**Kick-off: enclosed pneumatic power clamp**

Builders of welding fixtures and robot grippers, who order from our catalogue, want a clamp that swings an arm onto sheet-metal parts and holds them during welding. We will offer an enclosed pneumatic power clamp, sold without its arm, at 2,400 a year.

What it must do:
- Swing the arm through a nominal 120 degrees (119.5 is enough) in 0.5 s. Arm and pad weigh up to 3 kg, acting up to 150 mm off the axis.
- Clamp with 300 N m on the arm's axis. Customers shim the arm to the work with the clamp shut. Now and then the shut clamp must bear 1,000 N m through a 150 mm arm.
- Run on filtered air at 4 to 7 bar, normally 5.5.
- Stay shut when the air is dumped. A fitter must be able to open it with hand tools and no air.
- Live among weld spatter and dust without being greased again.

Room: at most 440 mm long, 110 mm wide and 130 mm high, everything included. Robots carry it, so at most 7.5 kg.

What it must fit:
- Brackets with two M10 screws, 18 mm either side of a 10 mm dowel. The rows are 70 mm apart on top and bottom faces, 64 mm apart on the two sides.
- Arms with an octagonal bore, 23 mm across flats and up to 25 mm thick. They must slip on by hand and end up free of play.
- G 3/8 hose fittings, from whichever side suits the fixture.
- Flanged position switches at both ends of travel: 12.7 mm probe, 26 mm long, two M5 screws 35 mm apart.

We make clamping gear. Our shop machines every piece by itself, so no two pieces may need finishing as a pair, and spares must fit any clamp. Our pipe taps cut parallel threads only.

The designer's answer:

**A small torque for the swing, a large one at the end**

The arm's weight asks for 3 × 9.81 × 0.15 = 4.4 N m. Speeding it up for half of 0.5 s and slowing it for the rest adds about 2.3 N m (0.0675 kg m² × 33.5 rad/s²), so I allow 10 N m for the swing. Clamping needs thirty times that, but only at one angle.

A 63.5 mm bore pushes with 0.55 × 3,167 = 1,740 N at 5.5 bar. Through a rack and pinion, 300 N m would need a pinion of 172 mm radius, which doesn't fit in 130 mm of height. It would also let go with the air. A check valve that traps the air holds only as long as the seals do. A toggle solves both: its leverage grows toward dead centre, and just past centre it stays shut by itself.

I put the shaft 37 mm above the rod's axis, with a 32 mm crank and 37 mm links. The links then stand square to the rod when the crank lies level. A stroke of 85 mm turns the shaft 119.7 degrees and ends 1.3 mm past centre, where the links lean 2 degrees. At 300 N m the links carry 300 / 0.032 = 9.4 kN, and that lean pushes the piston further into lock with 9,400 × tan 2° = 330 N.

The leverage is poorest fully open, at 23.7 mm. Returning at 4 bar, the piston gives 1,186 N, less an estimated 265 N of seal drag: 22 N m against the 10 needed.

Passing centre against a shimmed arm is harder. I estimate 900 to 1,090 N, depending on how stiff arm and fixture are. The chosen bore gives 1,267 N at 4 bar; a 50 mm bore would give 785 N and stall.

**Where 9.4 kN of side load goes**

The links press the slider sideways as hard as they press the crank. The 16 mm rod can't take that: with 158 mm from the guide bushing's bore to the slider pin, it would see about 3,700 MPa in bending. Plain shoes in a track would rub with 940 N at a friction of 0.1, most of what 4 bar gives. So two 30 mm rollers run in tracks in the housing, on full-complement needle bearings rated 18 kN static. The slider pin's ends are their inner races.

Both pins are pressed into both links, so no link eye slides. Only the crank pin slides under the clamping load, in a bush lined with PTFE fabric, at 9,400 / (16 × 8) = 73 MPa. Pins and rollers are 100Cr6, turned, hardened and ground. The links are laser-cut from 3 mm 42CrMo4.

Crank and shaft are one forging in 18CrNiMo7-6, because the core of the cheaper 16MnCr5 would yield in the arm's seat at 1,000 N m. A keyed crank only 8 mm thick would have to pass 79 kN through its key at 1,000 N m. The shaft runs in two needle bearings, 25.4 × 31.75 × 12.7 mm, rated 33 kN static, with bronze washers locating the crank. Its end is an octagon with four slits. A taper pipe plug spreads them, so the arm slips on freely and is then gripped.

**A head from two halves that never met**

At 300 N m each roller presses on its track with about 1,070 MPa, so the tracks must be hard steel. Aluminium would need inserts, and milling from solid turns most of the bar into chips 4,800 times a year. I choose forged C45 halves, split on the plane of the crank. They are milled, the tracks induction-hardened, then tracks and bearing bores ground. A drawn-cup bearing takes its size from its bore, hence 31.73 ± 0.008 mm.

The halves can't be bored together. Joint, dowel holes, bearing bore and track are therefore cut in one set-up, and the grinding is aligned to the joint and the dowel holes. The front dowel places the near half; the rear one sits in a 6 × 7 mm slot pointing at it, so any two halves close.

With no workpiece, the toggle would rattle in its play. A cross pin with a collar 0.2 mm eccentric stands behind the crank. The fitter turns it until it bears on the locked crank, releases the toggle, turns it 12 degrees further and tightens its nut.

Against spatter there is an O-ring round the shaft, a cap over the unused bore and a rubber plug in the nose. Behind the plug is a 6 × 9 mm window, through which a drift knocks the rod end back when there is no air.

**A cylinder that comes apart with four nuts**

Two blocks and a retainer plate, milled from 76 mm square 6061, hold a honed and hard-anodised tube between them on four M8 tie rods. In steel, their roughly 380 cm³ would add 2 kg and break the mass limit. Nuts at 10 N m give about 6 kN a rod; air at 7 bar asks about 0.6 kN.

Steel sleeves on both sides of the piston enter floating rings in the blocks and trap an air cushion, bled by a needle. The sleeves are also what the switches see. Each block has a port in all four sides: one takes the hose, the others get taper plugs, which seal in our parallel threads. A port's 13 mm passage lets the probe down to 1 mm from the sleeve. The clamp itself carries no cable, and its hoses don't move with the arm.

**Putting it together**

The toggle is built on the press and laid in the far half, then packed with MoS2 grease for life. The near half closes over it with four M6 screws. Tie rods, retainer and front block follow. The piston assembly goes through the bushing and screws into the rod end, then come tube, rear block and nuts. The last block and the tube come off the same way to change piston seals.

**Against the memo**

What the shaft's octagon may still need, under 300 and 1,000 N m, is not yet worked out or in the model that follows, and it holds up the release. So do the changes that the swing, the arm's play and the piston rod need, given below.

- Swing: 119.7 degrees as drawn, but not shown with tolerances. Fully open, 0.4 mm at 23.7 mm of leverage costs 1 degree, so the stroke must grow or the lengths be held closer. The 0.5 s needs 170 mm/s of piston speed on average and is to be tested with the customer's valve.
- 300 N m: met for strength in bearings and rollers. The near bearing sees up to 8.7 kN and each roller 4.7 kN, a static safety of 3.8 for both. The octagon sees 126 MPa as a solid round; its fatigue strength, bored and slit, is still to be worked out. Passing centre at 4 bar is to be tested.
- 1,000 N m: not met in the octagon, the rest to be tested. Rollers carry 15.6 of 18 kN. The near bearing carries 29 of 33 kN, the crank bush 244 MPa, and the octagon about 420 MPa in shear, taken as a solid 23 mm round, and more where it is bored and slit. There is little in reserve, and least in the octagon. The core of 16MnCr5 would yield in shear at about 590 / √3 = 340 MPa, so the crank shaft is of 18CrNiMo7-6, at about 785 / √3 = 450 MPa. It costs more and lies only 7% above those 420 MPa, so whether it is enough, above all where the octagon is bored and slit, has to be worked out before the test.
- Shut without air: met by the 1.3 mm past centre, against an estimated 0.4 mm of tolerances. Opening by drift: provided for, to be tried.
- 7 bar: met in the tube, with 7 MPa of hoop stress against a yield of about 240.
- Size: met, 399 × 95.5 × 113 mm with plug, tie rods and shaft end.
- Mass: met by estimate, 6.4 to 6.7 kg.
- Spatter and grease for life: to be tested.
- Arms: the 27 mm seat is long enough, but drawn at the bore's own 23 mm, so the play for slipping on has yet to be set. The slits reach only its outer 15 mm, so whether the plug takes out all play is to be tested.
- Brackets, fittings and switches: met. The brackets have two catches. The heads of side screws stand 0.5 mm proud of the top and bottom faces, so a flat bracket can't cover them there. And the upright and sideways holes cross, so each place takes one screw or the other. Customers must be asked whether they need both at once; if so, the flanges need a new layout, because the 8 mm left between neighbouring holes has no room for a crossing one.
- Pieces machined alone, parallel pipe threads: met.

Two more weak spots stay open. A part that is too thick lets 7 bar force an estimated 800 N m through centre, so shims need a stated limit, and the octagon's sum must cover this case. And tightened to 35 N m, the piston rod bears on the rod end with up to an estimated 19 kN over 39 mm², about 480 MPa, or 540 with the piston's push at 7 bar. I keep both edges there nearly sharp to save that area. But C45 of this size yields at about 490 MPa at best, so the rod needs a stronger steel or a lower torque before release.

design.py (build123d, millimetres) builds the pieces and their assembly, and ends with product, the parts list, where each made piece names the folder of its shop programs. Its other words: bodies: what moves as one, the first standing still; joins: how the copies of a body hold; joints: a tree, each at 0 in the pose drawn; flexible: thin and springy; stops: copies that meet at the end of a range; loops: pins that close a linkage; order: each copy with the way it comes from, and how far; show: about six seconds of the product at work; stands: false if it is held, hung or bolted down; mounted: what a wall, door or bench holds; yearly: how many are made in a year; spec: the ratings, loads, sizes and flows of such a product; drives: what moves each axis; tools: tool points with their payload; tolerances: datums, sizes and fits that matter, by piece. Part 1 of 2:

FILE: design.py
"""Enclosed pneumatic power clamp: 63.5 bore, 85 stroke, 120 degree swing, without its arm.

x runs along the piston rod (0 between head and cylinder), y along the output shaft (0 in the
joint of the housing halves), z up from the bottom flanges. Round pieces are built along their own z.
"""
import functools
import math

from build123d import *


# ---------------------------------------------------------------- axes and toggle
ROD_Z = 39.5                          # height of the cylinder's axis
SHAFT_X, SHAFT_OFFSET = -125, 37
SHAFT_Z = ROD_Z + SHAFT_OFFSET
CRANK = 32                            # crank radius
LINK = SHAFT_OFFSET                   # the links stand square when the crank lies level
STROKE = 85
OPENED = 9                            # degrees that the shaft stands from locked

# ---------------------------------------------------------------- standard threads: major diameter, pitch, tap drill
M5, M6, M8, M12 = (5, 0.8, 4.2), (6, 1, 5), (8, 1.25, 6.8), (12, 1.75, 10.2)
RP_1_4, RP_3_8 = (13.16, 1.337, 11.5), (16.66, 1.337, 15)
INCH = 25.4
LEAD_IN = 0.4                         # chamfer at the mouths of holes
DRILL_POINT = 140

# ---------------------------------------------------------------- housing: the forging
HEAD_DRAFT, DRAFT, STOCK = 4, 3.5, 1  # stock lies on the faces that are machined
RIDGE, JOINT_DRAFT, JOINT_STOCK = 11, 7, 1.5    # the dies part this far over the joint, so the seam lies in a shallow valley
FLASH_STEP = 0.15                     # the line that trimming leaves along that ridge
LOBE, BAND, BOSS = 15, 21, 23         # heights over the joint: lobe, track band, bearing boss
BOSS_D = 43
NOSE_X, TOP_Z, BELLY_Z = -187, 113.5, 1.5
FLANGE_Y, FLANGE_Z, FLANGE_T, FLANGE_X = 43.5, 2 * ROD_Z, 17, -78.5
WALL_Y, WALL_T = 40, 4                # the wall that joins the flanges at the cylinder face
SHOULDER_X, SHOULDER_Z, SHOULDER_R = -77.5, 86, 11      # the round shoulder over the upper rear screw
# Outlines are corners (x, z, radius).
HEAD_OUTLINE = [(NOSE_X, TOP_Z, 33), (NOSE_X, 31, 12), (-164, BELLY_Z, 14), (0, BELLY_Z, 4), (0, 70, 4), (SHOULDER_X, 70, 3),
                (SHOULDER_X, SHOULDER_Z, SHOULDER_R), (-91, SHOULDER_Z, 3), (-101.5, TOP_Z, 23)]
BAND_Z, BAND_REAR_Z, BAND_R, BAND_END_R = 64, 88, 25.5, 17
STEP_SLOPE, STEP_R, EDGE_R, SMALL_R = 25, 4.5, 3, 1.5
RELIEF_X, RELIEF_Z = (-140.5, -100), 17.5       # notch between the lower screw bosses
PAD_OUTLINE, PAD_H = [(-177, 49.5, 5), (-177, 25, 6), (-160.5, 25, 3), (-160.5, 49.5, 3)], 0.5

# ---------------------------------------------------------------- housing: machining
CORNER_R, FLOOR_R = 5.5, 0.5
HUB_DEPTH, LINK_DEPTH, TRACK_DEPTH, CHANNEL_DEPTH = 6.1, 7.6, 18.5, 12.5
ROOM_X, ROOM_Z, ROOM_ROOF = (-174, -57.5), (23.5, 96), 55.6
HUB_R = 18.5                          # the pad round the bearing, which the links clear
HUB_ROOM = [(-152, ROOM_Z[1], CORNER_R), (-152, 42, CORNER_R), (-82.5, 42, CORNER_R), (-113.7, ROOM_Z[1], 19.5)]
LINK_ROOM = [(ROOM_X[0], ROOM_Z[1], CORNER_R), (ROOM_X[0], ROOM_Z[0], CORNER_R), (ROOM_X[1], ROOM_Z[0], CORNER_R),
             (ROOM_X[1], ROOM_ROOF, CORNER_R), (-92, ROOM_ROOF, 8), (SHAFT_X + HUB_R, SHAFT_Z - 8, CORNER_R),
             (SHAFT_X + 8, SHAFT_Z - HUB_R, HUB_R), (SHAFT_X - HUB_R, SHAFT_Z - HUB_R, HUB_R), (SHAFT_X - HUB_R, ROOM_Z[1], CORNER_R)]
TRACK_PLAY = 0.1                      # all of it above the rollers: on the loaded lower flank they stand on the rod's axis
CHANNEL_W, CHANNEL_X = 25, -14        # room for the rod end
PASSAGE_W, PASSAGE_DEPTH = 18, 9      # room for the rod
POCKET_X, POCKET_Y, POCKET_DEPTH, POCKET_R = (-75.5, -20.5), 22.5, 16.5, 6.5    # takes the heads of ISO 4762 M10 screws in the side holes
WINDOW_W, WINDOW_H = 6, 9             # in the nose, for a drift that unlocks the toggle
JOURNAL_D, BEARING_D, BEARING_W = INCH, 1.25 * INCH, INCH / 2       # B-168 full-complement needle bearing, 33 kN static
CUP_PRESS, CUP_BAND = 0.02, 0.008     # an N6 bore holds a drawn cup and brings it to size: its middle, and plus or minus
BEARING_SEAT, SEAL_W = BEARING_D - CUP_PRESS, 4
CAP_SEAT, CAP_PRESS = 32, 0.3         # H8 seat to ISO 6194-1 in the far half, for the 32 x 4 end cap
MOUNT_X, MOUNT_PITCH, MOUNT_Y, MOUNT_Z = -47.5, 18, 35, 32
MOUNT_SCREW_D, MOUNT_DOWEL_D = 10.5, 10.02      # M10 screws either side of a 10 F7 hole, which slips over an ISO 8734 dowel
MOUNT_SEAT_Y, MOUNT_SEAT_X, MOUNT_SEAT_R = 25, -14, (6.5, 1)        # the flanges' inner faces are milled flat for the screws' heads
SEAM_EDGE = 0.5                       # chamfer along the joint of the flanges
SCREWS = [(-148.5, 103.5, 8.5), (-152.5, 11, 11), (-87, 11, 11), (-87, 71, 11)]     # x, z, height of the seat over the joint
SCREW_L, SCREW_HOLE, SCREW_BORE = 20, 6.6, 11
DOWELS, DOWEL_D, DOWEL_L, DOWEL_DEPTH = [(-120, 12), (-10, 70)], 6, 16, 8.5
DOWEL_DRILL = (DOWEL_D - 0.2, DOWEL_DEPTH + 1)      # diameter, depth
DOWEL_SLOT_L = 7                      # the near half takes the rear dowel in a slot that points at the front one, so any two halves close
PILOT_D, PILOT_DEPTH = 28, 5          # centres the cylinder

# ---------------------------------------------------------------- crank shaft and links
CRANK_W, CRANK_T, CRANK_TIP, CRANK_R = 32, 8, 47, 8
SHAFT_BACK, SEAT_FROM, SHAFT_END = -18.5, 25, 52
SEAT_AF, SLIT_W, SLIT_DEPTH = 23, 1.2, 15                   # octagonal arm seat
SEAT_RAMP = 30                                              # the flats run out at this angle, so the O-ring rides up on the journal
EXPANDER_THREAD, EXPANDER_DRILL, EXPANDER_L, EXPANDER_KEY = 15, 19, 10, 7      # DIN 906 R 1/4 plug
RACE_PLAY, JOURNAL_FILLET, SHAFT_CHAMFER = 0.01, 0.8, 0.8   # races under needles are ground to h6
# Both pins are pressed into both links, so crank, links and rod end stay together. The slider pin turns with the links
# in the rollers' needles and in the rod end; only the crank pin slides under the clamping load, in its bush.
PIN_D, PIN_PLAY, PIN_PRESS, PIN_CHAMFER = 16, 0.03, 0.03, 0.4
CRANK_EYE, CRANK_BUSH_PRESS = 18, 0.03                      # H7, for an ISO 3547 bush 16 x 18 x 8
LINK_T, LINK_W, LINK_WAIST, SIDE_PLAY = 3, 24, 18, 0.1      # the waist clears the thrust washers
LINK_EYE, LINK_EDGE = PIN_D - PIN_PLAY - PIN_PRESS, 0.2
LINK_Y = CRANK_T / 2 + SIDE_PLAY
RACE_D, ROLLER_CUP_D, ROLLER_W = INCH * 5 / 8, INCH * 13 / 16, INCH * 7 / 16    # B-107 full-complement needle bearing, 18 kN static
ROLLER_D, ROLLER_EDGE = 30, 0.6
ROLLER_Y = LINK_Y + LINK_T + SIDE_PLAY
CRANK_PIN_L, SLIDER_PIN_L = 2 * (LINK_Y + LINK_T + PIN_CHAMFER), 2 * (TRACK_DEPTH - 2 * SIDE_PLAY)
THRUST_D, THRUST_BORE, THRUST_T, THRUST_CHAMFERS = 36, 25.6, 2, (0.6, 0.2)
SEAL_CORD, SEAL_SEAT_D, SEAL_LIP_D, SEAL_LIP_T, SEAL_LEAD, PRESS = 2.65, 30, 29.2, 0.7, 0.6, 0.06       # for a 25 x 2.65 O-ring
ROD_END_D, ROD_END_L, TONGUE_L = 24, 50, ROLLER_D / 2 + 1   # lengths from the slider pin; the shoulders clear the rollers
ROD_END_THREAD, ROD_END_DRILL, ROD_END_CHAMFERS = 21, 26, (4, 0.5)
PLUG_W, PLUG_H, PLUG_T, PLUG_R = 9, 12, 3.5, 1.8
PLUG_BARB, PLUG_BARB_L, PLUG_RAMP = 0.6, 2.5, 22

# ---------------------------------------------------------------- closed stop
# The pin's collar is eccentric. With the toggle locked, the pin is turned by its slot until the collar bears on the crank,
# turned 12 degrees further with the toggle released, and clamped by its nut: every lock then wedges the crank against it.
STOP_D, STOP_X = 10, -162
STOP_COLLAR_D, STOP_THROW, STOP_ROOM_D = 12, 0.2, 13
STOP_BITE = 0.1                       # at dead centre, the eccentric at mid-range: it takes up the play and springs the linkage
STOP_Z = SHAFT_Z + CRANK_W / 2 + STOP_COLLAR_D / 2 - STOP_BITE
STOP_COLLAR = (2 * SIDE_PLAY - LINK_DEPTH, LINK_DEPTH)      # from, to; the nut draws it against the far half
STOP_STUD, STOP_RELIEF, STOP_SLOT = (14, 22.5), (6.2, 2.5), (1.5, 1.6)      # M8 end on the far side

# ---------------------------------------------------------------- cylinder
BORE, TUBE_D, TUBE_SHOWN, TUBE_EDGE = 63.5, 70, 110, 0.2
TUBE_LEAD = (0.4, 1.4)                                      # lead-in for the piston's seals
BLOCK, RETAINER_T, FRONT_L, REAR_L = 76, 10, 40, 38
FRONT_X = RETAINER_T + FRONT_L                              # the front block's tube face
TIE_SQUARE, TIE_HOLE, TIE_CHAMFER = 57, 8.5, 0.8
TIE_IN, TIE_L, TIE_THREADS, TIE_TAP, TIE_DRILL = 12, 222, (14, 18), 15, 19
TUBE_SEAT_D, TUBE_SEAT = 70.2, 3
TUBE_RING_D, TUBE_GROOVE = 65.5, (2, 1.15)                  # for a 64 x 1.5 O-ring
TUBE_L = TUBE_SHOWN + 2 * TUBE_SEAT
# Depths in a block count from its tube face.
PORT_AT, PORT_THREAD, PORT_DRILL = 16, 13, 16
PORT_PASSAGE = 13                                           # takes a switch's 12.7 x 26 probe, which ends 1 off the cushion sleeve
PORT_PLUG_L, PORT_PLUG_KEY, PORT_PLUG_SUNK = 10, 8, 0.5     # DIN 906 R 3/8 plug
SWITCH_PITCH, SWITCH_THREAD, SWITCH_DRILL = 35, 8, 11       # M5 for a flanged cylinder-port proximity switch
CHAMBER_D, CHAMBER_DEPTH = 25, 32
CUSHION_GROOVE_D, CUSHION_AT, CUSHION_W = 30, 5, 3
AIR_SLOT_L, AIR_SLOT_W, AIR_SLOT_DEPTH = 44, 6, 1           # lets air past the piston's stop boss
NEEDLE_X, NEEDLE_AT, BLEED_Y, BLEED_D = -10, 29, 19, 3      # cushion needle and its bleed hole
NEEDLE_BORE, NEEDLE_BORE_DEPTH, NEEDLE_THREAD, NEEDLE_DRILL, NEEDLE_SEAT_D = 8, 9.5, 17, 22.5, 2.5
NEEDLE_HEAD, NEEDLE_SHANK, NEEDLE_STEM, NEEDLE_L, NEEDLE_SUNK = 5.5, 12.5, 18, 22, 2.5
KEEPER_BORE, KEEPER_DEPTH = 9, 2.2                          # the needle's O-ring, 8.6 across, passes this mouth and its groove clear
NEEDLE_LEAD, NEEDLE_BLENDS = 20, (2, 1)                     # ISO 3601-2 lead-in from there to the bore: degrees, radii at its ends
KEEPER_GROOVE = (9.4, 0.8, 0.9)                             # a DIN 472 9 x 0.8 circlip keeps the needle in: diameter, from, width
KEEPER_T, KEEPER_W, KEEPER_LUG, KEEPER_EYE, KEEPER_GAP = 0.8, 1.3, 2.5, 1, 70       # the gap in degrees from eye to eye
NEEDLE_RELIEF_D, NEEDLE_RELIEF = 4.6, 1.5                   # the needle can be screwed down onto its seat
NEEDLE_D, NEEDLE_EDGE = NEEDLE_BORE - 0.1, 0.3
NEEDLE_STEM_D, NEEDLE_TIP_D, NEEDLE_GROOVE, NEEDLE_SLOT = 3.5, 1, (5.6, 2.4, 2), (1, 1.3)
ROD_D, ROD_PLAY, ROD_SHANK = 16, 0.08, 135.3                # the play leaves room for the chrome
ROD_THREAD, ROD_RELIEF, ROD_CHAMFER = 18, 3.5, 1.2
ROD_NECK_D, ROD_NECK, ROD_AF, ROD_FLATS = 15, 10, 13, 8     # spanner flats, on a neck that passes clear through the seals
ROD_EDGE = 0.2                        # the neck and the rod end's mouth are only broken, so the shoulder between them stays wide
ROD_RELIEF_D, ROD_TAIL, ROD_LEAD = 9.4, 67, 2
PISTON_BORE, ROD_SEAT_PLAY, ROD_SEAT = 13, 0.04, 49          # the seat for front sleeve and piston
BUSH_D, BUSH_L, SLIP = 32, FRONT_X - CHAMBER_DEPTH, 0.04    # the rod bushing's lengths count from the head
PILOT_PLAY = 0.1                                            # across and along the bushing's nose
BUSH_SEAT, BUSH_EDGE = BUSH_L - RETAINER_T + 0.1, 0.5
BUSH_GROOVE = (29.6, 13, 2)                                 # grooves: diameter, from, width
ROD_SEAL_GROOVE, WIPER_GROOVE = (22, 11.5, 4.5), (21, -3.5, 3)
WIPER_RIM_D, WIPER_LIP = 19, 1.5                            # the wiper snaps behind this rim, and its lip stands out through it
SLEEVE_D, SLEEVE_L, SLEEVE_EDGE, SLEEVE_LEAD, SLEEVE_SLOT = 22, 20, 0.3, (1, 4), (3, 2.5)
PISTON_D, PISTON_L = 63.1, TUBE_L - STROKE
PISTON_BOSS_D, PISTON_BOSS, PISTON_EDGE = 34, 0.5, 0.5
CUP_GROOVES, BAND_GROOVE = [(54, 3.5, 5.5), (54, 22, 5.5)], (60.3, 12.25, 6.5)
PISTON_RING_SEAT = (16.1, 2.7)                              # for a 13 x 2 O-ring

# ---------------------------------------------------------------- the pose
REAR_X = FRONT_X + TUBE_SHOWN
PISTON_LOCKED = FRONT_X - TUBE_SEAT
SLIDER_LOCKED = PISTON_LOCKED - SLEEVE_L - ROD_SHANK - ROD_END_L        # 2 degrees over centre
CRANK_PIN_X = SHAFT_X - CRANK * math.cos(math.radians(OPENED))
CRANK_PIN_Z = SHAFT_Z - CRANK * math.sin(math.radians(OPENED))
LINK_LEAN = math.degrees(math.acos((CRANK_PIN_Z - ROD_Z) / LINK))
SLIDER_X = CRANK_PIN_X + LINK * math.sin(math.radians(LINK_LEAN))
DRAWN_BACK = SLIDER_X - SLIDER_LOCKED
PISTON_X = PISTON_LOCKED + DRAWN_BACK


def tan(degrees):
    return math.tan(math.radians(degrees))


def outline(corners, plane=Plane.XY):
    """A polygon from corners (x, y) or (x, y, radius)."""
    with BuildSketch(plane) as sketch:
        Polygon(*[corner[:2] for corner in corners], align=None)
        for x, y, *radius in corners:
            if radius and radius[0]:
                fillet(sketch.vertices().sort_by_distance((x, y, 0))[0], radius[0])
    return sketch.sketch


def oblong(x0, x1, y0, y1, radius=0):
    return [(x0, y1, radius), (x0, y0, radius), (x1, y0, radius), (x1, y1, radius)]


def section(*points):
    """Half section (radius, z) of a round piece."""
    return outline(points, Plane.XZ)


def groove(diameter, start, width, to):
    """Half section of a groove, from its floor to the diameter where it opens."""
    return section((diameter / 2, start), (to / 2, start), (to / 2, start + width), (diameter / 2, start + width))


def hole_tool(*steps, point=True, lead=LEAD_IN):
    """A stepped hole down from z = 0, steps (diameter, depth), with a lead-in and the drill's point."""
    points, top = [(0, 0), (steps[0][0] / 2 + lead, 0)], lead
    for diameter, depth in steps:
        points += [(diameter / 2, -top), (diameter / 2, -depth)]
        top = depth
    with BuildPart() as tool:
        revolve(section(*points, (0, -top - point * steps[-1][0] / 2 / tan(DRILL_POINT / 2))), Axis.Z)
    return tool.part


def at_height(shape, height):
    """Edges of a housing that lie flat at this height over the joint."""
    return [e for e in shape.edges() if e.bounding_box().size.Y < 1e-3 and abs(e.center().Y + height) < 1e-3]


# ================================================================ housing
TRACK_Z = (ROD_Z - ROLLER_D / 2, ROD_Z + ROLLER_D / 2 + TRACK_PLAY)
TRACK = oblong(*ROOM_X, *TRACK_Z, CORNER_R)
CHANNEL = oblong(ROOM_X[1] - 15, CHANNEL_X, ROD_Z - CHANNEL_W / 2, ROD_Z + CHANNEL_W / 2, CORNER_R)
PASSAGE = oblong(CHANNEL_X - 15, 15, ROD_Z - PASSAGE_W / 2, ROD_Z + PASSAGE_W / 2)
WINDOW = oblong(NOSE_X - 6, ROOM_X[0] + 6, ROD_Z - WINDOW_H / 2, ROD_Z + WINDOW_H / 2)
TOP_POCKET = oblong(*POCKET_X, FLANGE_Z - POCKET_DEPTH, FLANGE_Z + 15, POCKET_R)
BOTTOM_POCKET = oblong(*POCKET_X, -15, POCKET_DEPTH, POCKET_R)          # like the top one
MOUNT_HOLES = [(MOUNT_X - MOUNT_PITCH, MOUNT_SCREW_D), (MOUNT_X, MOUNT_DOWEL_D), (MOUNT_X + MOUNT_PITCH, MOUNT_SCREW_D)]
TOP_FACED_X, FLANGE_FACED_X = FLANGE_X - 2.5, FLANGE_X - 7              # the flanges' top, and their bottom and sides, are faced from here back
MOUNT_SEATS = oblong(FLANGE_FACED_X - 8, MOUNT_SEAT_X, FLANGE_T, FLANGE_Z - FLANGE_T, MOUNT_SEAT_R[0])
PLUG_X = NOSE_X + RIDGE * tan(HEAD_DRAFT) + FLASH_STEP + (RIDGE - PLUG_W / 2) * tan(JOINT_DRAFT)      # the plug's head rests on the valley's flanks
TIE_HEIGHTS = (ROD_Z - TIE_SQUARE / 2, ROD_Z + TIE_SQUARE / 2)
DOWEL_PLACES = [Pos(x, 0, z) * Rot(-90, 0, 0) for x, z in DOWELS]
DOWEL_SLANT = math.degrees(math.atan2(DOWELS[1][1] - DOWELS[0][1], DOWELS[1][0] - DOWELS[0][0]))


def forged_relief():
    """The lobe's face and the raised track band with its blends, reaching past the head's outline."""
    with BuildPart() as relief:
        extrude(outline(oblong(NOSE_X - 30, 40, -35, TOP_Z + 30), Plane.XZ), LOBE)
        with BuildSketch(Plane.XZ.offset(LOBE)) as band:
            add(outline([(NOSE_X - 4, BAND_Z, BAND_END_R), (NOSE_X - 4, -15, 10), (20, -15, 10), (20, BAND_REAR_Z, 10),
                         (SHAFT_X, BAND_REAR_Z), (SHAFT_X, BAND_Z)]))
            with Locations((SHAFT_X, SHAFT_Z)):
                Circle(BAND_R)
            fillet(band.vertices().sort_by_distance((SHAFT_X - BAND_R, BAND_Z, 0))[0], 7)
            fillet(band.vertices().sort_by_distance((SHAFT_X + BAND_R, BAND_REAR_Z, 0))[0], 5)
        extrude(amount=BAND - LOBE, taper=STEP_SLOPE)
        fillet(at_height(relief.part, BAND), STEP_R)
        lobe_face = relief.faces().filter_by(Plane.XZ).sort_by(Axis.Y)[1]
        fillet(lobe_face.inner_wires()[0].edges(), STEP_R)
    return relief.part


def forged_flanges():
    """Both mounting flanges and the wall between them, with their stock."""
    high = FLANGE_Y + STOCK
    lean = high * tan(DRAFT)
    thick = FLANGE_T + STOCK
    front, rear, low, inner = FLANGE_X - lean, STOCK + lean, -STOCK - lean, thick + lean
    with BuildPart() as flanges:
        extrude(outline([(front, low), (rear, low), (rear, FLANGE_Z - low), (front, FLANGE_Z - low), (front, FLANGE_Z - inner),
                         (-WALL_T - lean, FLANGE_Z - inner), (-WALL_T - lean, inner), (front, inner)], Plane.XZ), high, taper=DRAFT)
        fillet([e for e in flanges.edges() if e.bounding_box().size.Y > high - 1], EDGE_R)
        fillet(at_height(flanges.part, high), 2)
        saddle = [(-WALL_Y, thick + 1, 2.5), (-WALL_Y, FLANGE_Z - thick - 1, 2.5), (-high - 2, FLANGE_Z - thick + 2), (-high - 2, thick - 2)]
        extrude(outline(saddle, Plane.YZ), 12, both=True, mode=Mode.SUBTRACT)
    return flanges.part


@functools.cache
def housing_forging():
    """The near half as forged, with the stock on its joint face."""
    with BuildPart() as notch:
        extrude(outline(oblong(*RELIEF_X, -10, RELIEF_Z, EDGE_R), Plane.XZ.offset(LOBE)), 10, taper=-8)
        fillet(at_height(notch.part, LOBE), SMALL_R)
    with BuildPart() as forging:
        extrude(outline(HEAD_OUTLINE, Plane.XZ), BOSS + 2, taper=HEAD_DRAFT)
        add(forged_relief(), mode=Mode.INTERSECT)
        walls = [f for f in forging.faces() if abs(f.normal_at().Y + math.sin(math.radians(HEAD_DRAFT))) < 1e-3]
        fillet([e for f in walls for e in f.edges() if e.bounding_box().max.Y < 1 - LOBE], EDGE_R)
        add(forged_flanges())
        fillet([e for e in forging.edges(Select.NEW) if e.bounding_box().min.Y < -1], EDGE_R)
        add(notch.part, mode=Mode.SUBTRACT)
        fillet(forging.edges(Select.NEW), SMALL_R)
        with BuildSketch(Plane.XZ.offset(BOSS - 5)):
            with Locations((SHAFT_X, SHAFT_Z)):
                Circle(BOSS_D / 2 + 5 * tan(STEP_SLOPE))
        extrude(amount=5 + STOCK, taper=STEP_SLOPE)
        fillet(forging.edges(Select.NEW), SMALL_R)
        fillet(at_height(forging.part, BOSS + STOCK), EDGE_R)
        extrude(outline(PAD_OUTLINE, Plane.XZ.offset(BAND)), PAD_H, taper=60)
        # Between ridge and joint the walls lean the other way
        split(bisect_by=Plane.XZ.offset(RIDGE))
        rim = STOCK + (FLANGE_Y + STOCK - RIDGE) * tan(DRAFT) - FLASH_STEP
        head = offset(outline(HEAD_OUTLINE, Plane.XZ.offset(RIDGE)), -RIDGE * tan(HEAD_DRAFT) - FLASH_STEP, mode=Mode.PRIVATE)
        front, under_shoulder = FLANGE_X + STOCK - rim, SHOULDER_X - SHOULDER_R
        foot = outline([(under_shoulder, FLANGE_Z + rim), (front, ROD_Z), (front, -rim, EDGE_R), (rim, -rim, EDGE_R),
                        (rim, FLANGE_Z + rim, EDGE_R)], Plane.XZ.offset(RIDGE))
        for sketch in (head, foot):
            extrude(sketch, -RIDGE - JOINT_STOCK, taper=JOINT_DRAFT)
    return forging.part


def milled_room(corners, floor, top=0, radius=FLOOR_R):
    with BuildPart() as room:
        extrude(outline(corners, Plane.XZ.offset(top)), floor - top)
        fillet(at_height(room.part, floor), radius)
    return room.part


@functools.cache
def machined_half():
    """What both halves share, drawn as the near one."""
    with BuildPart() as half:
        add(housing_forging())
        # Joint, cylinder face, flange faces and bearing boss
        split(bisect_by=Plane.XZ)
        for x0, x1, z0, z1 in ((0, 20, -20, TOP_Z), (TOP_FACED_X, 20, FLANGE_Z, TOP_Z), (FLANGE_FACED_X, 20, -20, 0)):
            extrude(outline(oblong(x0, x1, z0, z1), Plane.XZ.offset(-1)), 60, mode=Mode.SUBTRACT)
        extrude(outline(oblong(FLANGE_FACED_X, 20, -20, TOP_Z), Plane.XZ.offset(FLANGE_Y)), 5, mode=Mode.SUBTRACT)
        extrude(outline(oblong(NOSE_X, SHAFT_X + BOSS_D * 0.7, 0, TOP_Z), Plane.XZ.offset(BOSS)), 5, mode=Mode.SUBTRACT)
        add(milled_room(MOUNT_SEATS, MOUNT_SEAT_Y, FLANGE_Y + 1, MOUNT_SEAT_R[1]), mode=Mode.SUBTRACT)
        seam = [(SEAM_EDGE, FLANGE_Z - 2 * SEAM_EDGE), (SEAM_EDGE, FLANGE_Z + SEAM_EDGE), (-2 * SEAM_EDGE, FLANGE_Z + SEAM_EDGE)]
        extrude(outline(seam, Plane.YZ.offset(1)), POCKET_X[1] - 2, dir=(1, 0, 0), mode=Mode.SUBTRACT)
        # Rooms for crank, links, rollers and rod, the two outer pockets and the release window
        for corners, depth in ((HUB_ROOM, HUB_DEPTH), (LINK_ROOM, LINK_DEPTH), (TRACK, TRACK_DEPTH), (CHANNEL, CHANNEL_DEPTH),
                               (PASSAGE, PASSAGE_DEPTH), (TOP_POCKET, POCKET_Y), (BOTTOM_POCKET, POCKET_Y)):
            add(milled_room(corners, depth), mode=Mode.SUBTRACT)
        extrude(outline(WINDOW, Plane.XZ), WINDOW_W / 2, mode=Mode.SUBTRACT)
        # Bearing bore, stop pin and front dowel
        with Locations(Plane.XZ.offset(BOSS) * Pos(SHAFT_X, SHAFT_Z)):
            add(hole_tool((BEARING_SEAT, BOSS), point=False), mode=Mode.SUBTRACT)
        with Locations(Pos(SHAFT_X, -HUB_DEPTH, SHAFT_Z) * Rot(-90, 0, 0)):
            add(hole_tool((BEARING_SEAT, 1), point=False), mode=Mode.SUBTRACT)
        with Locations(Pos(STOP_X, 0, STOP_Z) * Rot(-90, 0, 0)):
            add(hole_tool((STOP_ROOM_D, LINK_DEPTH), (STOP_D, LOBE + 1)), mode=Mode.SUBTRACT)
        with Locations(DOWEL_PLACES[0]):
            add(hole_tool((DOWEL_D, DOWEL_DEPTH), DOWEL_DRILL), mode=Mode.SUBTRACT)
        # Mounting holes: through each flange from above or below, and from the side into the pocket
        for x, diameter in MOUNT_HOLES:
            with Locations(Pos(x, -MOUNT_Y, FLANGE_Z), Pos(x, -MOUNT_Y, 0) * Rot(180, 0, 0)):
                add(hole_tool((diameter, FLANGE_T + 3)), mode=Mode.SUBTRACT)
            with Locations(*[Plane.XZ.offset(FLANGE_Y) * Pos(x, ROD_Z + side * MOUNT_Z) for side in (-1, 1)]):
                add(hole_tool((diameter, FLANGE_Y - POCKET_Y + 1)), mode=Mode.SUBTRACT)
        # Pilot and tie-rod threads in the cylinder face
        with Locations(Plane.YZ * Pos(0, ROD_Z)):
            add(hole_tool((PILOT_D, PILOT_DEPTH), point=False), mode=Mode.SUBTRACT)
        with Locations(*[Plane.YZ * Pos(-TIE_SQUARE / 2, z) for z in TIE_HEIGHTS]):
            add(hole_tool((M8[0], TIE_TAP), (M8[2], TIE_DRILL)), mode=Mode.SUBTRACT)
    return half.part


def make_near_housing():
    with BuildPart() as housing:
        add(machined_half())
        for x, z, seat in SCREWS:
            with Locations(Plane.XZ.offset(BOSS) * Pos(x, z)):
                CounterBoreHole(SCREW_HOLE / 2, SCREW_BORE / 2, BOSS - seat)
        # Slot for the rear dowel, with its lead-in
        with Locations(DOWEL_PLACES[1]):
            add(hole_tool(DOWEL_DRILL), mode=Mode.SUBTRACT)
        for wider, depth, taper in ((0, DOWEL_DEPTH, 0), (2 * LEAD_IN, LEAD_IN, 45)):
            with BuildSketch(Plane.XZ):
                with Locations(DOWELS[1]):
                    SlotOverall(DOWEL_SLOT_L + wider, DOWEL_D + wider, rotation=DOWEL_SLANT)
            extrude(amount=depth, taper=taper, mode=Mode.SUBTRACT)
    return housing.part


def make_far_housing():
    with BuildPart() as housing:
        add(machined_half())
        with Locations(DOWEL_PLACES[1]):
            add(hole_tool((DOWEL_D, DOWEL_DEPTH), DOWEL_DRILL), mode=Mode.SUBTRACT)
        with Locations(Plane.XZ.offset(BOSS) * Pos(SHAFT_X, SHAFT_Z)):
            add(hole_tool((CAP_SEAT, SEAL_W), point=False), mode=Mode.SUBTRACT)
        mirror(about=Plane.XZ, mode=Mode.REPLACE)
        with Locations(*[Plane.XZ * Pos(x, z) for x, z, _ in SCREWS]):     # tapped right through
            add(hole_tool((M6[0], BAND + 1)), mode=Mode.SUBTRACT)
    return housing.part


def make_nose_plug():
    """Rubber plug in the release window; z = 0 lies on the nose. Its barb snaps behind the wall, and a screwdriver prises it out."""
    wall = ROOM_X[0] - PLUG_X
    with BuildPart() as plug:
        with BuildSketch():
            RectangleRounded(PLUG_H, PLUG_W, 2)
        extrude(amount=-PLUG_T)
        fillet(plug.edges().group_by(Axis.Z)[0], PLUG_R)
        with BuildSketch():
            RectangleRounded(WINDOW_H, WINDOW_W, 0.5)
        extrude(amount=wall)
        with BuildSketch(Plane.XY.offset(wall)):
            RectangleRounded(WINDOW_H + 2 * PLUG_BARB, WINDOW_W + 2 * PLUG_BARB, 1.5)
        extrude(amount=PLUG_BARB_L, taper=PLUG_RAMP)
    return plug.part


# ================================================================ toggle
CRANK_OUTLINE = [(-CRANK_W / 2, CRANK_W / 2, CRANK_W / 2), (-CRANK_W / 2, -CRANK_W / 2, CRANK_W / 2),
                 (CRANK_TIP, -CRANK_W / 2, CRANK_R), (CRANK_TIP, CRANK_W / 2, CRANK_R)]
JOURNAL_R = (JOURNAL_D - RACE_PLAY) / 2


def make_crank_shaft():
    """Shaft along z with its crank toward +x. The crank is symmetric, so the shaft goes in either way round."""
    with BuildPart() as shaft:
        revolve(section((0, SHAFT_BACK), (JOURNAL_R - SHAFT_CHAMFER, SHAFT_BACK), (JOURNAL_R, SHAFT_BACK + SHAFT_CHAMFER),
                        (JOURNAL_R, SHAFT_END - SHAFT_CHAMFER), (JOURNAL_R - SHAFT_CHAMFER, SHAFT_END), (0, SHAFT_END)), Axis.Z)
        with BuildSketch():
            Circle(CRANK_W / 2)
            add(outline([(0, CRANK_W / 2), (0, -CRANK_W / 2), *CRANK_OUTLINE[2:]]))
        extrude(amount=CRANK_T / 2, both=True)
        fillet(shaft.edges(Select.NEW).filter_by(GeomType.CIRCLE), JOURNAL_FILLET)
        with Locations(Pos(CRANK, 0, -CRANK_T / 2) * Rot(180, 0, 0)):
            add(hole_tool((CRANK_EYE, CRANK_T)), mode=Mode.SUBTRACT)
        # Eight flats, each with its run-out
        flat = section((SEAT_AF / 2, SHAFT_END + 1), (SEAT_AF / 2, SEAT_FROM), (SEAT_AF / 2 + 2, SEAT_FROM - 2 / tan(SEAT_RAMP)),
                       (SEAT_AF / 2 + 2, SHAFT_END + 1))
        for k in range(8):
            extrude(flat.rotate(Axis.Z, 45 * k), SEAT_AF / 2, both=True, mode=Mode.SUBTRACT)
        with Locations((0, 0, SHAFT_END)):
            add(hole_tool((RP_1_4[0], EXPANDER_THREAD), (RP_1_4[2], EXPANDER_DRILL)), mode=Mode.SUBTRACT)
        with BuildSketch(Plane.XY.offset(SHAFT_END)):
            for angle in (45, 135):
                Rectangle(2 * JOURNAL_D, SLIT_W, rotation=angle)
        extrude(amount=-SLIT_DEPTH, mode=Mode.SUBTRACT)
    return shaft.part


# The waist is an arc that meets both round ends without a corner.
WAIST_R = (LINK ** 2 + LINK_WAIST ** 2 - LINK_W ** 2) / (4 * (LINK_W - LINK_WAIST))


def make_link():
    with BuildPart() as link:
        with BuildSketch():
            with Locations((0, 0), (LINK, 0)):
                Circle(LINK_W / 2)
            reach = LINK_W / (LINK_W + 2 * WAIST_R)
            with Locations((LINK / 2, 0)):
                Rectangle(LINK * (1 - reach), (LINK_WAIST + 2 * WAIST_R) * reach)
            with Locations(*[(LINK / 2, side * (LINK_WAIST / 2 + WAIST_R)) for side in (-1, 1)]):
                Circle(WAIST_R, mode=Mode.SUBTRACT)
            with Locations((0, 0), (LINK, 0)):
                Circle(LINK_EYE / 2, mode=Mode.SUBTRACT)
        extrude(amount=LINK_T)
        chamfer(link.edges().filter_by(GeomType.CIRCLE).group_by(SortBy.RADIUS)[0], LINK_EDGE)
    return link.part


def make_crank_pin():
    with BuildPart() as pin:
        Cylinder((PIN_D - PIN_PLAY) / 2, CRANK_PIN_L)
        chamfer(pin.edges().filter_by(GeomType.CIRCLE), PIN_CHAMFER)
    return pin.part


def make_slider_pin():
    """Its ends are the rollers' inner races; the links pass over them without touching."""
    with BuildPart() as pin:
        Cylinder((RACE_D - RACE_PLAY) / 2, SLIDER_PIN_L)
        chamfer(pin.edges().filter_by(GeomType.CIRCLE), PIN_CHAMFER)
        Cylinder((PIN_D - PIN_PLAY) / 2, 2 * (LINK_Y + LINK_T))
    return pin.part


def make_track_roller():
    """The hardened tyre round a needle bearing."""
    with BuildPart() as roller:
        with BuildSketch():
            Circle(ROLLER_D / 2)
            Circle((ROLLER_CUP_D - CUP_PRESS) / 2, mode=Mode.SUBTRACT)
        extrude(amount=ROLLER_W)
        for rim, size in zip((0, -1), (LEAD_IN, ROLLER_EDGE)):
            chamfer(roller.edges().filter_by(GeomType.CIRCLE).group_by(SortBy.RADIUS)[rim], size)
    return roller.part


def make_stop_pin():
    """z = 0 lies in the joint; the plain end shows on the near side, the threaded one takes the nut."""
    r, stud, (start, end), (relief_d, relief), (width, depth) = (STOP_D - PIN_PLAY) / 2, M8[0] / 2, STOP_STUD, STOP_RELIEF, STOP_SLOT
    with BuildPart() as pin:
        revolve(section((0, -LOBE), (r - LEAD_IN, -LOBE), (r, LEAD_IN - LOBE), (r, start - LEAD_IN), (r - LEAD_IN, start), (stud, start),
                        (stud, end - TIE_CHAMFER), (stud - TIE_CHAMFER, end), (0, end)), Axis.Z)
        revolve(groove(relief_d, start, relief, STOP_D), Axis.Z, mode=Mode.SUBTRACT)
        with BuildSketch(Plane.XY.offset(STOP_COLLAR[0])):
            with Locations((STOP_THROW, 0)):
                Circle(STOP_COLLAR_D / 2)
        extrude(amount=STOP_COLLAR[1] - STOP_COLLAR[0])
        with BuildSketch(Plane.XY.offset(end)):
            Rectangle(2 * STOP_D, width)
        extrude(amount=-depth, mode=Mode.SUBTRACT)
    return pin.part


def make_rod_end():
    """z = 0 is the slider pin, which lies along y; the rod screws in from +z."""
    with BuildPart() as end:
        with Locations((0, 0, -ROD_END_D / 2)):
            Cylinder(ROD_END_D / 2, ROD_END_L + ROD_END_D / 2, align=(Align.CENTER, Align.CENTER, Align.MIN))
        for rim, size in zip((0, -1), ROD_END_CHAMFERS):
            chamfer(end.edges().filter_by(GeomType.CIRCLE).sort_by(Axis.Z)[rim], size)
        for side in (-1, 1):
            cheek = oblong(*sorted((side * CRANK_T / 2, side * ROD_END_D)), -ROD_END_D, TONGUE_L)
            extrude(outline(cheek, Plane.YZ), ROD_END_D, both=True, mode=Mode.SUBTRACT)
        with Locations(Plane.XZ.offset(CRANK_T / 2), Plane.XZ.offset(-CRANK_T / 2) * Rot(180, 0, 0)):
            add(hole_tool((PIN_D, CRANK_T / 2 + 1), point=False), mode=Mode.SUBTRACT)
        with Locations((0, 0, ROD_END_L)):
            add(hole_tool((M12[0], ROD_END_THREAD), (M12[2], ROD_END_DRILL), lead=ROD_EDGE), mode=Mode.SUBTRACT)
    return end.part


def make_thrust_washer():
    with BuildPart() as washer:
        with BuildSketch():
            Circle(THRUST_D / 2)
            Circle(THRUST_BORE / 2, mode=Mode.SUBTRACT)
        extrude(amount=THRUST_T)
        for rim, size in zip((0, -1), THRUST_CHAMFERS):
            chamfer(washer.edges().filter_by(GeomType.CIRCLE).group_by(SortBy.RADIUS)[rim], size)
    return washer.part


def make_seal_ring():
    """Holds the shaft's O-ring; z = 0 lies against the needle bearing. That end has a lead-in outside and one inside."""
    seat, outer = SEAL_SEAT_D / 2, (BEARING_SEAT + PRESS) / 2
    with BuildPart() as ring:
        revolve(section((seat, SEAL_LEAD), (seat + SEAL_LEAD / 2, 0), (outer - SEAL_LEAD / 2, 0), (outer, SEAL_LEAD), (outer, SEAL_W),
                        (SEAL_LIP_D / 2, SEAL_W), (SEAL_LIP_D / 2, SEAL_W - SEAL_LIP_T), (seat, SEAL_W - SEAL_LIP_T)), Axis.Z)
    return ring.part


# ================================================================ cylinder
SIDES = [Rot(0, 0, angle) * Pos(0, BLOCK / 2, 0) * Rot(-90, 0, 0) for angle in (0, 90, 180, 270)]
PORTS = [Pos(0, 0, -PORT_AT) * side for side in SIDES]      # the first takes the air hose
NEEDLE = Pos(NEEDLE_X, 0, -NEEDLE_AT) * SIDES[0]
BLEED_DEPTH = NEEDLE_AT + 0.5
PORT_PASSAGE_DEPTH, NEEDLE_SEAT_DEPTH = (BLOCK - CHAMBER_D) / 2 + 3, BLOCK / 2 - 4
NEEDLE_LEAD_IN = [(KEEPER_BORE / 2, -KEEPER_DEPTH, NEEDLE_BLENDS[0]),
                  (NEEDLE_BORE / 2, -KEEPER_DEPTH - (KEEPER_BORE - NEEDLE_BORE) / 2 / tan(NEEDLE_LEAD), NEEDLE_BLENDS[1])]


def tied_square(length):
    """A length of square bar with the four tie-rod holes, down from z = 0."""
    with BuildPart() as square:
        with BuildSketch():
            Rectangle(BLOCK, BLOCK)
            with GridLocations(TIE_SQUARE, TIE_SQUARE, 2, 2):
                Circle(TIE_HOLE / 2, mode=Mode.SUBTRACT)
        extrude(amount=-length)
        chamfer(square.edges().filter_by(GeomType.CIRCLE), LEAD_IN)
    return square.part


def make_retainer():
    """Plate between head and front block, which keeps the rod bushing in its seat; z = 0 lies on the block."""
    with BuildPart() as plate:
        add(tied_square(RETAINER_T))
        with Locations(Pos(0, 0, 0), Pos(0, 0, -RETAINER_T) * Rot(180, 0, 0)):
            add(hole_tool((PILOT_D, RETAINER_T), point=False), mode=Mode.SUBTRACT)
    return plate.part


def needle_bore():
    """Down from z = 0: the mouth with the circlip's groove, the O-ring's lead-in, and the bore that it seals in."""
    mouth, (diameter, start, width) = KEEPER_BORE / 2, KEEPER_GROOVE
    with BuildPart() as tool:
        revolve(section((0, 0), (mouth + LEAD_IN, 0), (mouth, -LEAD_IN), *NEEDLE_LEAD_IN, (NEEDLE_BORE / 2, -NEEDLE_BORE_DEPTH),
                        (0, -NEEDLE_BORE_DEPTH)), Axis.Z)
        with Locations((0, 0, -start - width / 2)):
            Cylinder(diameter / 2, width)
    return tool.part


def end_block(length):
    """What both blocks share; z = 0 is the tube face."""
    with BuildPart() as block:
        add(tied_square(length))
        # Tube seat with its O-ring groove, cushion chamber with its ring groove
        add(hole_tool((TUBE_SEAT_D, TUBE_SEAT), point=False), mode=Mode.SUBTRACT)
        width, depth = TUBE_GROOVE
        revolve(groove(TUBE_RING_D - width, -TUBE_SEAT - depth, depth, TUBE_RING_D + width), Axis.Z, mode=Mode.SUBTRACT)
        with Locations((0, 0, -TUBE_SEAT)):
            add(hole_tool((CHAMBER_D, CHAMBER_DEPTH - TUBE_SEAT), point=False), mode=Mode.SUBTRACT)
        revolve(groove(CUSHION_GROOVE_D, -CUSHION_AT - CUSHION_W, CUSHION_W, CHAMBER_D - 2), Axis.Z, mode=Mode.SUBTRACT)
        with BuildSketch(Plane.XY.offset(-TUBE_SEAT)):
            for angle in (0, 90):
                SlotOverall(AIR_SLOT_L, AIR_SLOT_W, rotation=angle)
        extrude(amount=-AIR_SLOT_DEPTH, mode=Mode.SUBTRACT)
        # An Rp 3/8 port and two switch threads in each side
        with Locations(*PORTS):
            add(hole_tool((RP_3_8[0], PORT_THREAD), (RP_3_8[2], PORT_DRILL)), mode=Mode.SUBTRACT)
            add(hole_tool((PORT_PASSAGE, PORT_PASSAGE_DEPTH)), mode=Mode.SUBTRACT)
            with GridLocations(SWITCH_PITCH, 0, 2, 1):
                add(hole_tool((M5[0], SWITCH_THREAD), (M5[2], SWITCH_DRILL)), mode=Mode.SUBTRACT)
        # The cushion bleeds from the bore, past the needle, into the chamber
        with Locations((NEEDLE_X, BLEED_Y, -TUBE_SEAT)):
            add(hole_tool((BLEED_D, BLEED_DEPTH - TUBE_SEAT)), mode=Mode.SUBTRACT)
        with Locations(NEEDLE):
            add(needle_bore(), mode=Mode.SUBTRACT)
            add(hole_tool((M6[0], NEEDLE_THREAD), (M6[2], NEEDLE_DRILL)), mode=Mode.SUBTRACT)
            add(hole_tool((NEEDLE_SEAT_D, NEEDLE_SEAT_DEPTH)), mode=Mode.SUBTRACT)
    return block.part


def make_front_block():
    with BuildPart() as block:
        add(end_block(FRONT_L))
        with Locations(Pos(0, 0, -FRONT_L) * Rot(180, 0, 0)):
            add(hole_tool((BUSH_D, BUSH_SEAT), point=False), mode=Mode.SUBTRACT)
    return block.part


def make_rear_block():
    return end_block(REAR_L)


def make_tube():
    bore, outside, (taper, lead) = BORE / 2, TUBE_D / 2, TUBE_LEAD
    end = [(bore, lead), (bore + taper, 0), (outside - TUBE_EDGE, 0), (outside, TUBE_EDGE)]
    with BuildPart() as tube:
        revolve(section(*end, *[(x, TUBE_L - z) for x, z in reversed(end)]), Axis.Z)
    return tube.part


def make_tie_rod():
    with BuildPart() as rod:
        Cylinder(M8[0] / 2, TIE_L, align=(Align.CENTER, Align.CENTER, Align.MIN))
        chamfer(rod.edges().filter_by(GeomType.CIRCLE), TIE_CHAMFER)
    return rod.part


def make_piston():
    """z = 0 is the face toward the rod."""
    r, boss = PISTON_D / 2, PISTON_BOSS_D / 2
    face = [(0, 0), (boss, 0), (boss + PISTON_BOSS, PISTON_BOSS), (r - PISTON_EDGE, PISTON_BOSS), (r, PISTON_BOSS + PISTON_EDGE)]
    with BuildPart() as piston:
        revolve(section(*face, *[(x, PISTON_L - z) for x, z in reversed(face)]), Axis.Z)
        for sizes in (*CUP_GROOVES, BAND_GROOVE):
            revolve(groove(*sizes, BORE), Axis.Z, mode=Mode.SUBTRACT)
        with Locations(Rot(180, 0, 0)):
            add(hole_tool(PISTON_RING_SEAT, (PISTON_BORE, PISTON_L)), mode=Mode.SUBTRACT)
    return piston.part


def make_piston_rod():
    """z = 0 is the shoulder that the rod end bears on; the piston goes on the tail, toward +z."""
    r, seat, thread, neck = (ROD_D - ROD_PLAY) / 2, (PISTON_BORE - ROD_SEAT_PLAY) / 2, M12[0] / 2, ROD_NECK_D / 2
    step, tail = ROD_SHANK + ROD_SEAT, ROD_SHANK + ROD_TAIL
    with BuildPart() as rod:
        revolve(section((0, -ROD_THREAD), (thread - ROD_CHAMFER, -ROD_THREAD), (thread, ROD_CHAMFER - ROD_THREAD), (thread, 0),
                        (neck - ROD_EDGE, 0), (neck, ROD_EDGE), (neck, ROD_NECK), (r, ROD_NECK + ROD_LEAD), (r, ROD_SHANK), (seat, ROD_SHANK),
                        (seat, step - 1), (thread, step), (thread, tail - ROD_CHAMFER), (thread - ROD_CHAMFER, tail), (0, tail)), Axis.Z)
        for start in (-ROD_RELIEF, step):
            revolve(groove(ROD_RELIEF_D, start, ROD_RELIEF, ROD_D), Axis.Z, mode=Mode.SUBTRACT)
        with BuildSketch():
            Circle(ROD_D)
            Rectangle(ROD_D, ROD_AF, mode=Mode.SUBTRACT)
        extrude(amount=ROD_FLATS, mode=Mode.SUBTRACT)
    return rod.part


def cushion_sleeve(bore):
    """z = 0 lies on the piston; the far end tapers into the cushion ring."""
    r, (taper, lead) = SLEEVE_D / 2, SLEEVE_LEAD
    with BuildPart() as sleeve:
        revolve(section((0, 0), (r - SLEEVE_EDGE, 0), (r, SLEEVE_EDGE), (r, SLEEVE_L - lead), (r - taper, SLEEVE_L), (0, SLEEVE_L)), Axis.Z)
        with Locations(Rot(180, 0, 0)):
            add(hole_tool((bore, SLEEVE_L)), mode=Mode.SUBTRACT)
    return sleeve.part


def make_front_sleeve():
    return cushion_sleeve(PISTON_BORE)


def make_rear_sleeve():
    """Threaded M12 and slotted for a driver: it is also the piston's lock nut."""
    width, depth = SLEEVE_SLOT
    with BuildPart() as sleeve:
        add(cushion_sleeve(M12[0]))
        with BuildSketch(Plane.XY.offset(SLEEVE_L)):
            Rectangle(2 * SLEEVE_D, width)
        extrude(amount=-depth, mode=Mode.SUBTRACT)
    return sleeve.part


def make_rod_bushing():
    """z = 0 is the head's cylinder face. The nose passes the retainer and is the pilot for the head; the body seals in the block."""
    nose, body, bore, rim, low = (PILOT_D - PILOT_PLAY) / 2, (BUSH_D - SLIP) / 2, ROD_D / 2, WIPER_RIM_D / 2, PILOT_PLAY - PILOT_DEPTH
    with BuildPart() as bushing:
        revolve(section((rim + LEAD_IN, low), (nose - BUSH_EDGE, low), (nose, low + BUSH_EDGE), (nose, RETAINER_T), (body, RETAINER_T),
                        (body, BUSH_L - 2 * BUSH_EDGE), (body - BUSH_EDGE, BUSH_L), (bore + LEAD_IN, BUSH_L), (bore, BUSH_L - LEAD_IN),
                        (bore, WIPER_GROOVE[1]), (rim, WIPER_GROOVE[1]), (rim, low + LEAD_IN)), Axis.Z)
        revolve(groove(*BUSH_GROOVE, BUSH_D), Axis.Z, mode=Mode.SUBTRACT)
        for sizes in (ROD_SEAL_GROOVE, WIPER_GROOVE):
            revolve(groove(*sizes, ROD_D - 1), Axis.Z, mode=Mode.SUBTRACT)
    return bushing.part


def make_cushion_needle():
    """z = 0 is the slotted top; the O-ring in its head seals it and keeps its setting."""
    head, thread, stem = NEEDLE_D / 2, M6[0] / 2, NEEDLE_STEM_D / 2
    diameter, start, width = NEEDLE_GROOVE
    with BuildPart() as needle:
        revolve(section((0, 0), (head, 0), (head, NEEDLE_EDGE - NEEDLE_HEAD), (head - NEEDLE_EDGE, -NEEDLE_HEAD), (thread, -NEEDLE_HEAD),
                        (thread, 0.7 - NEEDLE_SHANK), (thread - 0.7, -NEEDLE_SHANK), (stem, -NEEDLE_SHANK), (stem, -NEEDLE_STEM),
                        (NEEDLE_TIP_D / 2, -NEEDLE_L), (0, -NEEDLE_L)), Axis.Z)
        revolve(groove(diameter, -start - width, width, NEEDLE_BORE), Axis.Z, mode=Mode.SUBTRACT)
        revolve(groove(NEEDLE_RELIEF_D, -NEEDLE_HEAD - NEEDLE_RELIEF, NEEDLE_RELIEF, NEEDLE_BORE), Axis.Z, mode=Mode.SUBTRACT)
        with BuildSketch():
            Rectangle(2 * NEEDLE_BORE, NEEDLE_SLOT[0])
        extrude(amount=-NEEDLE_SLOT[1], mode=Mode.SUBTRACT)
    return needle.part


# ================================================================ bought parts
def turned(*points):
    with BuildPart() as part:
        revolve(section(*points), Axis.Z)
    return part.part


def ring(bore, outside, width):
    return turned((bore / 2, 0), (outside / 2, 0), (outside / 2, width), (bore / 2, width))


def make_dowel(diameter, length):
    with BuildPart() as dowel:
        Cylinder(diameter / 2, length, align=(Align.CENTER, Align.CENTER, Align.MIN))
        chamfer(dowel.edges().filter_by(GeomType.CIRCLE), min(diameter / 10, 0.6))
    return dowel.part

def make_crank_bush():
    """ISO 3547 wrapped bush, as it sits in its eye."""
    return ring(PIN_D, CRANK_EYE + CRANK_BUSH_PRESS, CRANK_T)


def make_keeper():
    """DIN 472 circlip, as it sits in its groove. Its taper toward the lugs is left out"""
    r = KEEPER_GROOVE[0] / 2
    eyes = PolarLocations(r - KEEPER_LUG / 2, 2, -KEEPER_GAP / 2, KEEPER_GAP, endpoint=True).locations
    with BuildPart() as keeper:
        with BuildSketch():
            Circle(r)
            Circle(r - KEEPER_W, mode=Mode.SUBTRACT)
            Polygon((0, 0), (r, -r * tan(KEEPER_GAP / 2)), (r, r * tan(KEEPER_GAP / 2)), align=None, mode=Mode.SUBTRACT)
            with Locations(*eyes):
                Circle(KEEPER_LUG / 2)
                Circle(KEEPER_EYE / 2, mode=Mode.SUBTRACT)
        extrude(amount=KEEPER_T / 2, both=True)
    return keeper.part


def make_o_ring(bore, cord):
    with BuildPart() as o_ring:
        Torus((bore + cord) / 2, cord / 2)
    return o_ring.part


def make_cap_screw():
    """ISO 4762 M6."""
    with BuildPart() as screw:
        revolve(section((0, -SCREW_L), (2.4, -SCREW_L), (3, 0.6 - SCREW_L), (3, 0), (5, 0), (5, 5.4), (4.5, 6), (0, 6)), Axis.Z)
        with BuildSketch(Plane.XY.offset(6)):
            RegularPolygon(2.5, 6, major_radius=False)
        extrude(amount=-3.3, mode=Mode.SUBTRACT)
    return screw.part


WASHER_T, NUT_T, NUT_COLLAR, THIN_NUT_T = 1.6, 6.8, 2.4, 4


def plain_nut(height):
    with BuildPart() as nut:
        with BuildSketch():
            RegularPolygon(6.5, 6, major_radius=False)
        extrude(amount=height)
        revolve(section((4, 0), (6.5, 0), (7.8, 1), (7.8, height - 1), (6.5, height), (4, height)), Axis.Z, mode=Mode.INTERSECT)
    return nut.part


def make_thin_nut():
    """ISO 4035 M8."""
    return plain_nut(THIN_NUT_T)


def make_nut():
    """ISO 7040 M8, with its nylon insert."""
    with BuildPart() as nut:
        add(plain_nut(NUT_T))
        revolve(section((4, NUT_T), (6.1, NUT_T), (6.1, NUT_T + NUT_COLLAR - 0.9), (5.2, NUT_T + NUT_COLLAR), (4, NUT_T + NUT_COLLAR)), Axis.Z)
    return nut.part


def make_pipe_plug(thread, length, key):
    """DIN 906 socket pipe plug; z = 0 is its top. Its 1 in 16 taper, which seals a port or spreads the arm seat, is drawn straight"""
    r = thread[0] / 2
    with BuildPart() as plug:
        revolve(section((0, 0), (r - 0.7, 0), (r, -0.7), (r, 0.8 - length), (r - 0.8, -length), (0, -length)), Axis.Z)
        with BuildSketch():
            RegularPolygon(key / 2, 6, major_radius=False)
        extrude(amount=-length / 2, mode=Mode.SUBTRACT)
    return plug.part


def make_needle_race(bore, outside, width, needle):
    """Outer ring of a needle bearing, with a lip at each end."""
    race, lip = bore / 2 + needle, bore / 2 + 0.5
    return turned((lip, 0), (outside / 2 - 0.4, 0), (outside / 2, 0.4), (outside / 2, width - 0.4), (outside / 2 - 0.4, width),
                  (lip, width), (lip, width - 1), (race, width - 1), (race, 1), (lip, 1))


def make_needle_set(bore, width, needle):
    """Its needles, drawn as the ring that they sweep"""
    return turned((bore / 2, 1.05), (bore / 2 + needle - 0.01, 1.05), (bore / 2 + needle - 0.01, width - 1.05), (bore / 2, width - 1.05))


def make_end_cap():
    r = (CAP_SEAT + CAP_PRESS) / 2    # its rubber rim is squeezed in the seat
    return turned((0, SEAL_W - 1.2), (r - 1.5, SEAL_W - 1.2), (r - 1.5, 0), (r - 0.5, 0), (r, 0.8), (r, SEAL_W), (0, SEAL_W))


def make_u_cup(bore, outside, height):
    """Lip seal with its heel on z = 0; both lips stand 0.25 into what they seal on."""
    r0, r1 = bore / 2, outside / 2
    lip = (r1 - r0) * 0.3
    return turned((r0 + 0.1, 0), (r1 - 0.1, 0), (r1 + 0.25, height), (r1 + 0.25 - lip, height), ((r0 + r1) / 2 + 0.2, height * 0.45),
                  ((r0 + r1) / 2 - 0.2, height * 0.45), (r0 - 0.25 + lip, height), (r0 - 0.25, height))


def make_wiper():
    r0, r1, width = ROD_D / 2, WIPER_GROOVE[0] / 2, WIPER_GROOVE[2]
    return turned((r0 - 0.25, -WIPER_LIP), (r0 + 0.4, -WIPER_LIP), (r0 + 1.3, 0), (r1 + 0.1, 0), (r1 + 0.1, width), (r0 + 0.3, width), (r0 + 0.3, 0))


def make_cushion_ring():
    """Floating lip ring: trapped air seats its face z = 0; return air lifts it and passes round its rim and through its notches."""
    r0, r1, width = SLEEVE_D / 2, CUSHION_GROOVE_D / 2 - 0.3, CUSHION_W - 0.4
    # The notches in its other face, which come with it as sold, are left out
    return turned((r0 + 0.6, 0), (r1, 0), (r1, width), (r0 + 1, width), (r0 - 0.15, width / 2))


def make_wear_band():
    diameter, _, width = BAND_GROOVE
    with BuildPart() as band:
        add(ring(diameter, BORE - 0.06, width - 0.1))
        with Locations((diameter / 2, 0, 0)):
            Box(10, 1, 3 * width, mode=Mode.SUBTRACT)
    return band.part


# ================================================================ assembly
def along_rod(x, way=1):
    """A place on the cylinder's axis, its z pointing to the rear (1) or to the nose (-1)."""
    return Pos(x, 0, ROD_Z) * Rot(0, 90 * way, 0)


def across(x, y, z, way):
    """A place with its z pointing to the far (1) or the near (-1) side."""
    return Pos(x, y, z) * Rot(-90 * way, 0, 0)


if __name__ == "__main__":
    BOTH = (-1, 1)
    BEARING_Y = BOSS - SEAL_W - BEARING_W
    shaft_place = across(SHAFT_X, 0, SHAFT_Z, -1) * Rot(0, 0, 180 + OPENED)
    blocks = (along_rod(FRONT_X), along_rod(REAR_X, -1))
    ties = [Pos(0, y, z) * Rot(0, 90, 0) for y in (-TIE_SQUARE / 2, TIE_SQUARE / 2) for z in TIE_HEIGHTS]
    piston_place = along_rod(PISTON_X)
    link, thrust_washer, tie_rod, needle = make_link(), make_thrust_washer(), make_tie_rod(), make_cushion_needle()
    bearing_cup, bearing_needles = make_needle_race(JOURNAL_D, BEARING_D, BEARING_W, 2.4), make_needle_set(JOURNAL_D, BEARING_W, 2.4)
    roller_cup, roller_needles = make_needle_race(RACE_D, ROLLER_CUP_D, ROLLER_W, 1.7), make_needle_set(RACE_D, ROLLER_W, 1.7)
    roller, keeper = make_track_roller(), make_keeper()
    screw, dowel, nut, washer = make_cap_screw(), make_dowel(DOWEL_D, DOWEL_L), make_nut(), ring(8.4, 16, WASHER_T)
    port_plug, cushion_ring = make_pipe_plug(RP_3_8, PORT_PLUG_L, PORT_PLUG_KEY), make_cushion_ring()
    piston_cup, tube_ring, needle_ring = make_u_cup(CUP_GROOVES[0][0], BORE, 4.76), make_o_ring(64, 1.5), make_o_ring(5.5, 1.5)

    assembly = Compound(children=[
        make_far_housing(),  # Far housing-1
        make_near_housing(),  # Near housing-1
        *[across(x, -seat, z, -1) * screw for x, z, seat in SCREWS],  # Housing screw
        *[across(x, DOWEL_DEPTH - DOWEL_L, z, 1) * dowel for x, z in DOWELS],  # Dowel
        across(STOP_X, 0, STOP_Z, 1) * make_stop_pin(),  # Stop pin-1
        along_rod(PLUG_X) * make_nose_plug(),  # Nose plug-1
        *[across(SHAFT_X, side * BEARING_Y, SHAFT_Z, side) * bearing_cup for side in BOTH],  # Bearing cup
        *[across(SHAFT_X, side * BEARING_Y, SHAFT_Z, side) * bearing_needles for side in BOTH],  # Bearing needles
        *[across(SHAFT_X, side * (HUB_DEPTH - THRUST_T), SHAFT_Z, side) * thrust_washer for side in BOTH],  # Thrust washer
        across(SHAFT_X, SEAL_W - BOSS, SHAFT_Z, -1) * make_seal_ring(),  # Seal ring-1
        across(SHAFT_X, -BOSS + (SEAL_W + SEAL_LIP_T) / 2, SHAFT_Z, -1) * make_o_ring(25, SEAL_CORD),  # Shaft O-ring-1
        across(SHAFT_X, BOSS - SEAL_W, SHAFT_Z, 1) * make_end_cap(),  # End cap-1
        shaft_place * make_crank_shaft(),  # Crank shaft-1
        shaft_place * Pos(0, 0, SHAFT_END) * make_pipe_plug(RP_1_4, EXPANDER_L, EXPANDER_KEY),  # Expander plug-1
        shaft_place * Pos(CRANK, 0, -CRANK_T / 2) * make_crank_bush(),  # Crank bush-1
        shaft_place * Pos(CRANK, 0, 0) * make_crank_pin(),  # Crank pin-1
        *[across(SLIDER_X, y, ROD_Z, -1) * Rot(0, 0, 90 + LINK_LEAN) * link for y in (-LINK_Y, LINK_Y + LINK_T)],  # Link
        across(SLIDER_X, 0, ROD_Z, -1) * make_slider_pin(),  # Slider pin-1
        *[across(SLIDER_X, side * ROLLER_Y, ROD_Z, side) * roller for side in BOTH],  # Track roller
        *[across(SLIDER_X, side * ROLLER_Y, ROD_Z, side) * roller_cup for side in BOTH],  # Roller cup
        *[across(SLIDER_X, side * ROLLER_Y, ROD_Z, side) * roller_needles for side in BOTH],  # Roller needles
        along_rod(SLIDER_X) * make_rod_end(),  # Rod end-1
        along_rod(SLIDER_X + ROD_END_L) * make_piston_rod(),  # Piston rod-1
        along_rod(PISTON_X, -1) * make_front_sleeve(),  # Front sleeve-1
        piston_place * make_piston(),  # Piston-1
        piston_place * Pos(0, 0, PISTON_RING_SEAT[1] / 2) * make_o_ring(PISTON_BORE, 2),  # Piston O-ring-1
        piston_place * Pos(0, 0, sum(CUP_GROOVES[0][1:])) * Rot(180, 0, 0) * piston_cup,  # Piston seal-1
        piston_place * Pos(0, 0, CUP_GROOVES[1][1]) * piston_cup,  # Piston seal-2
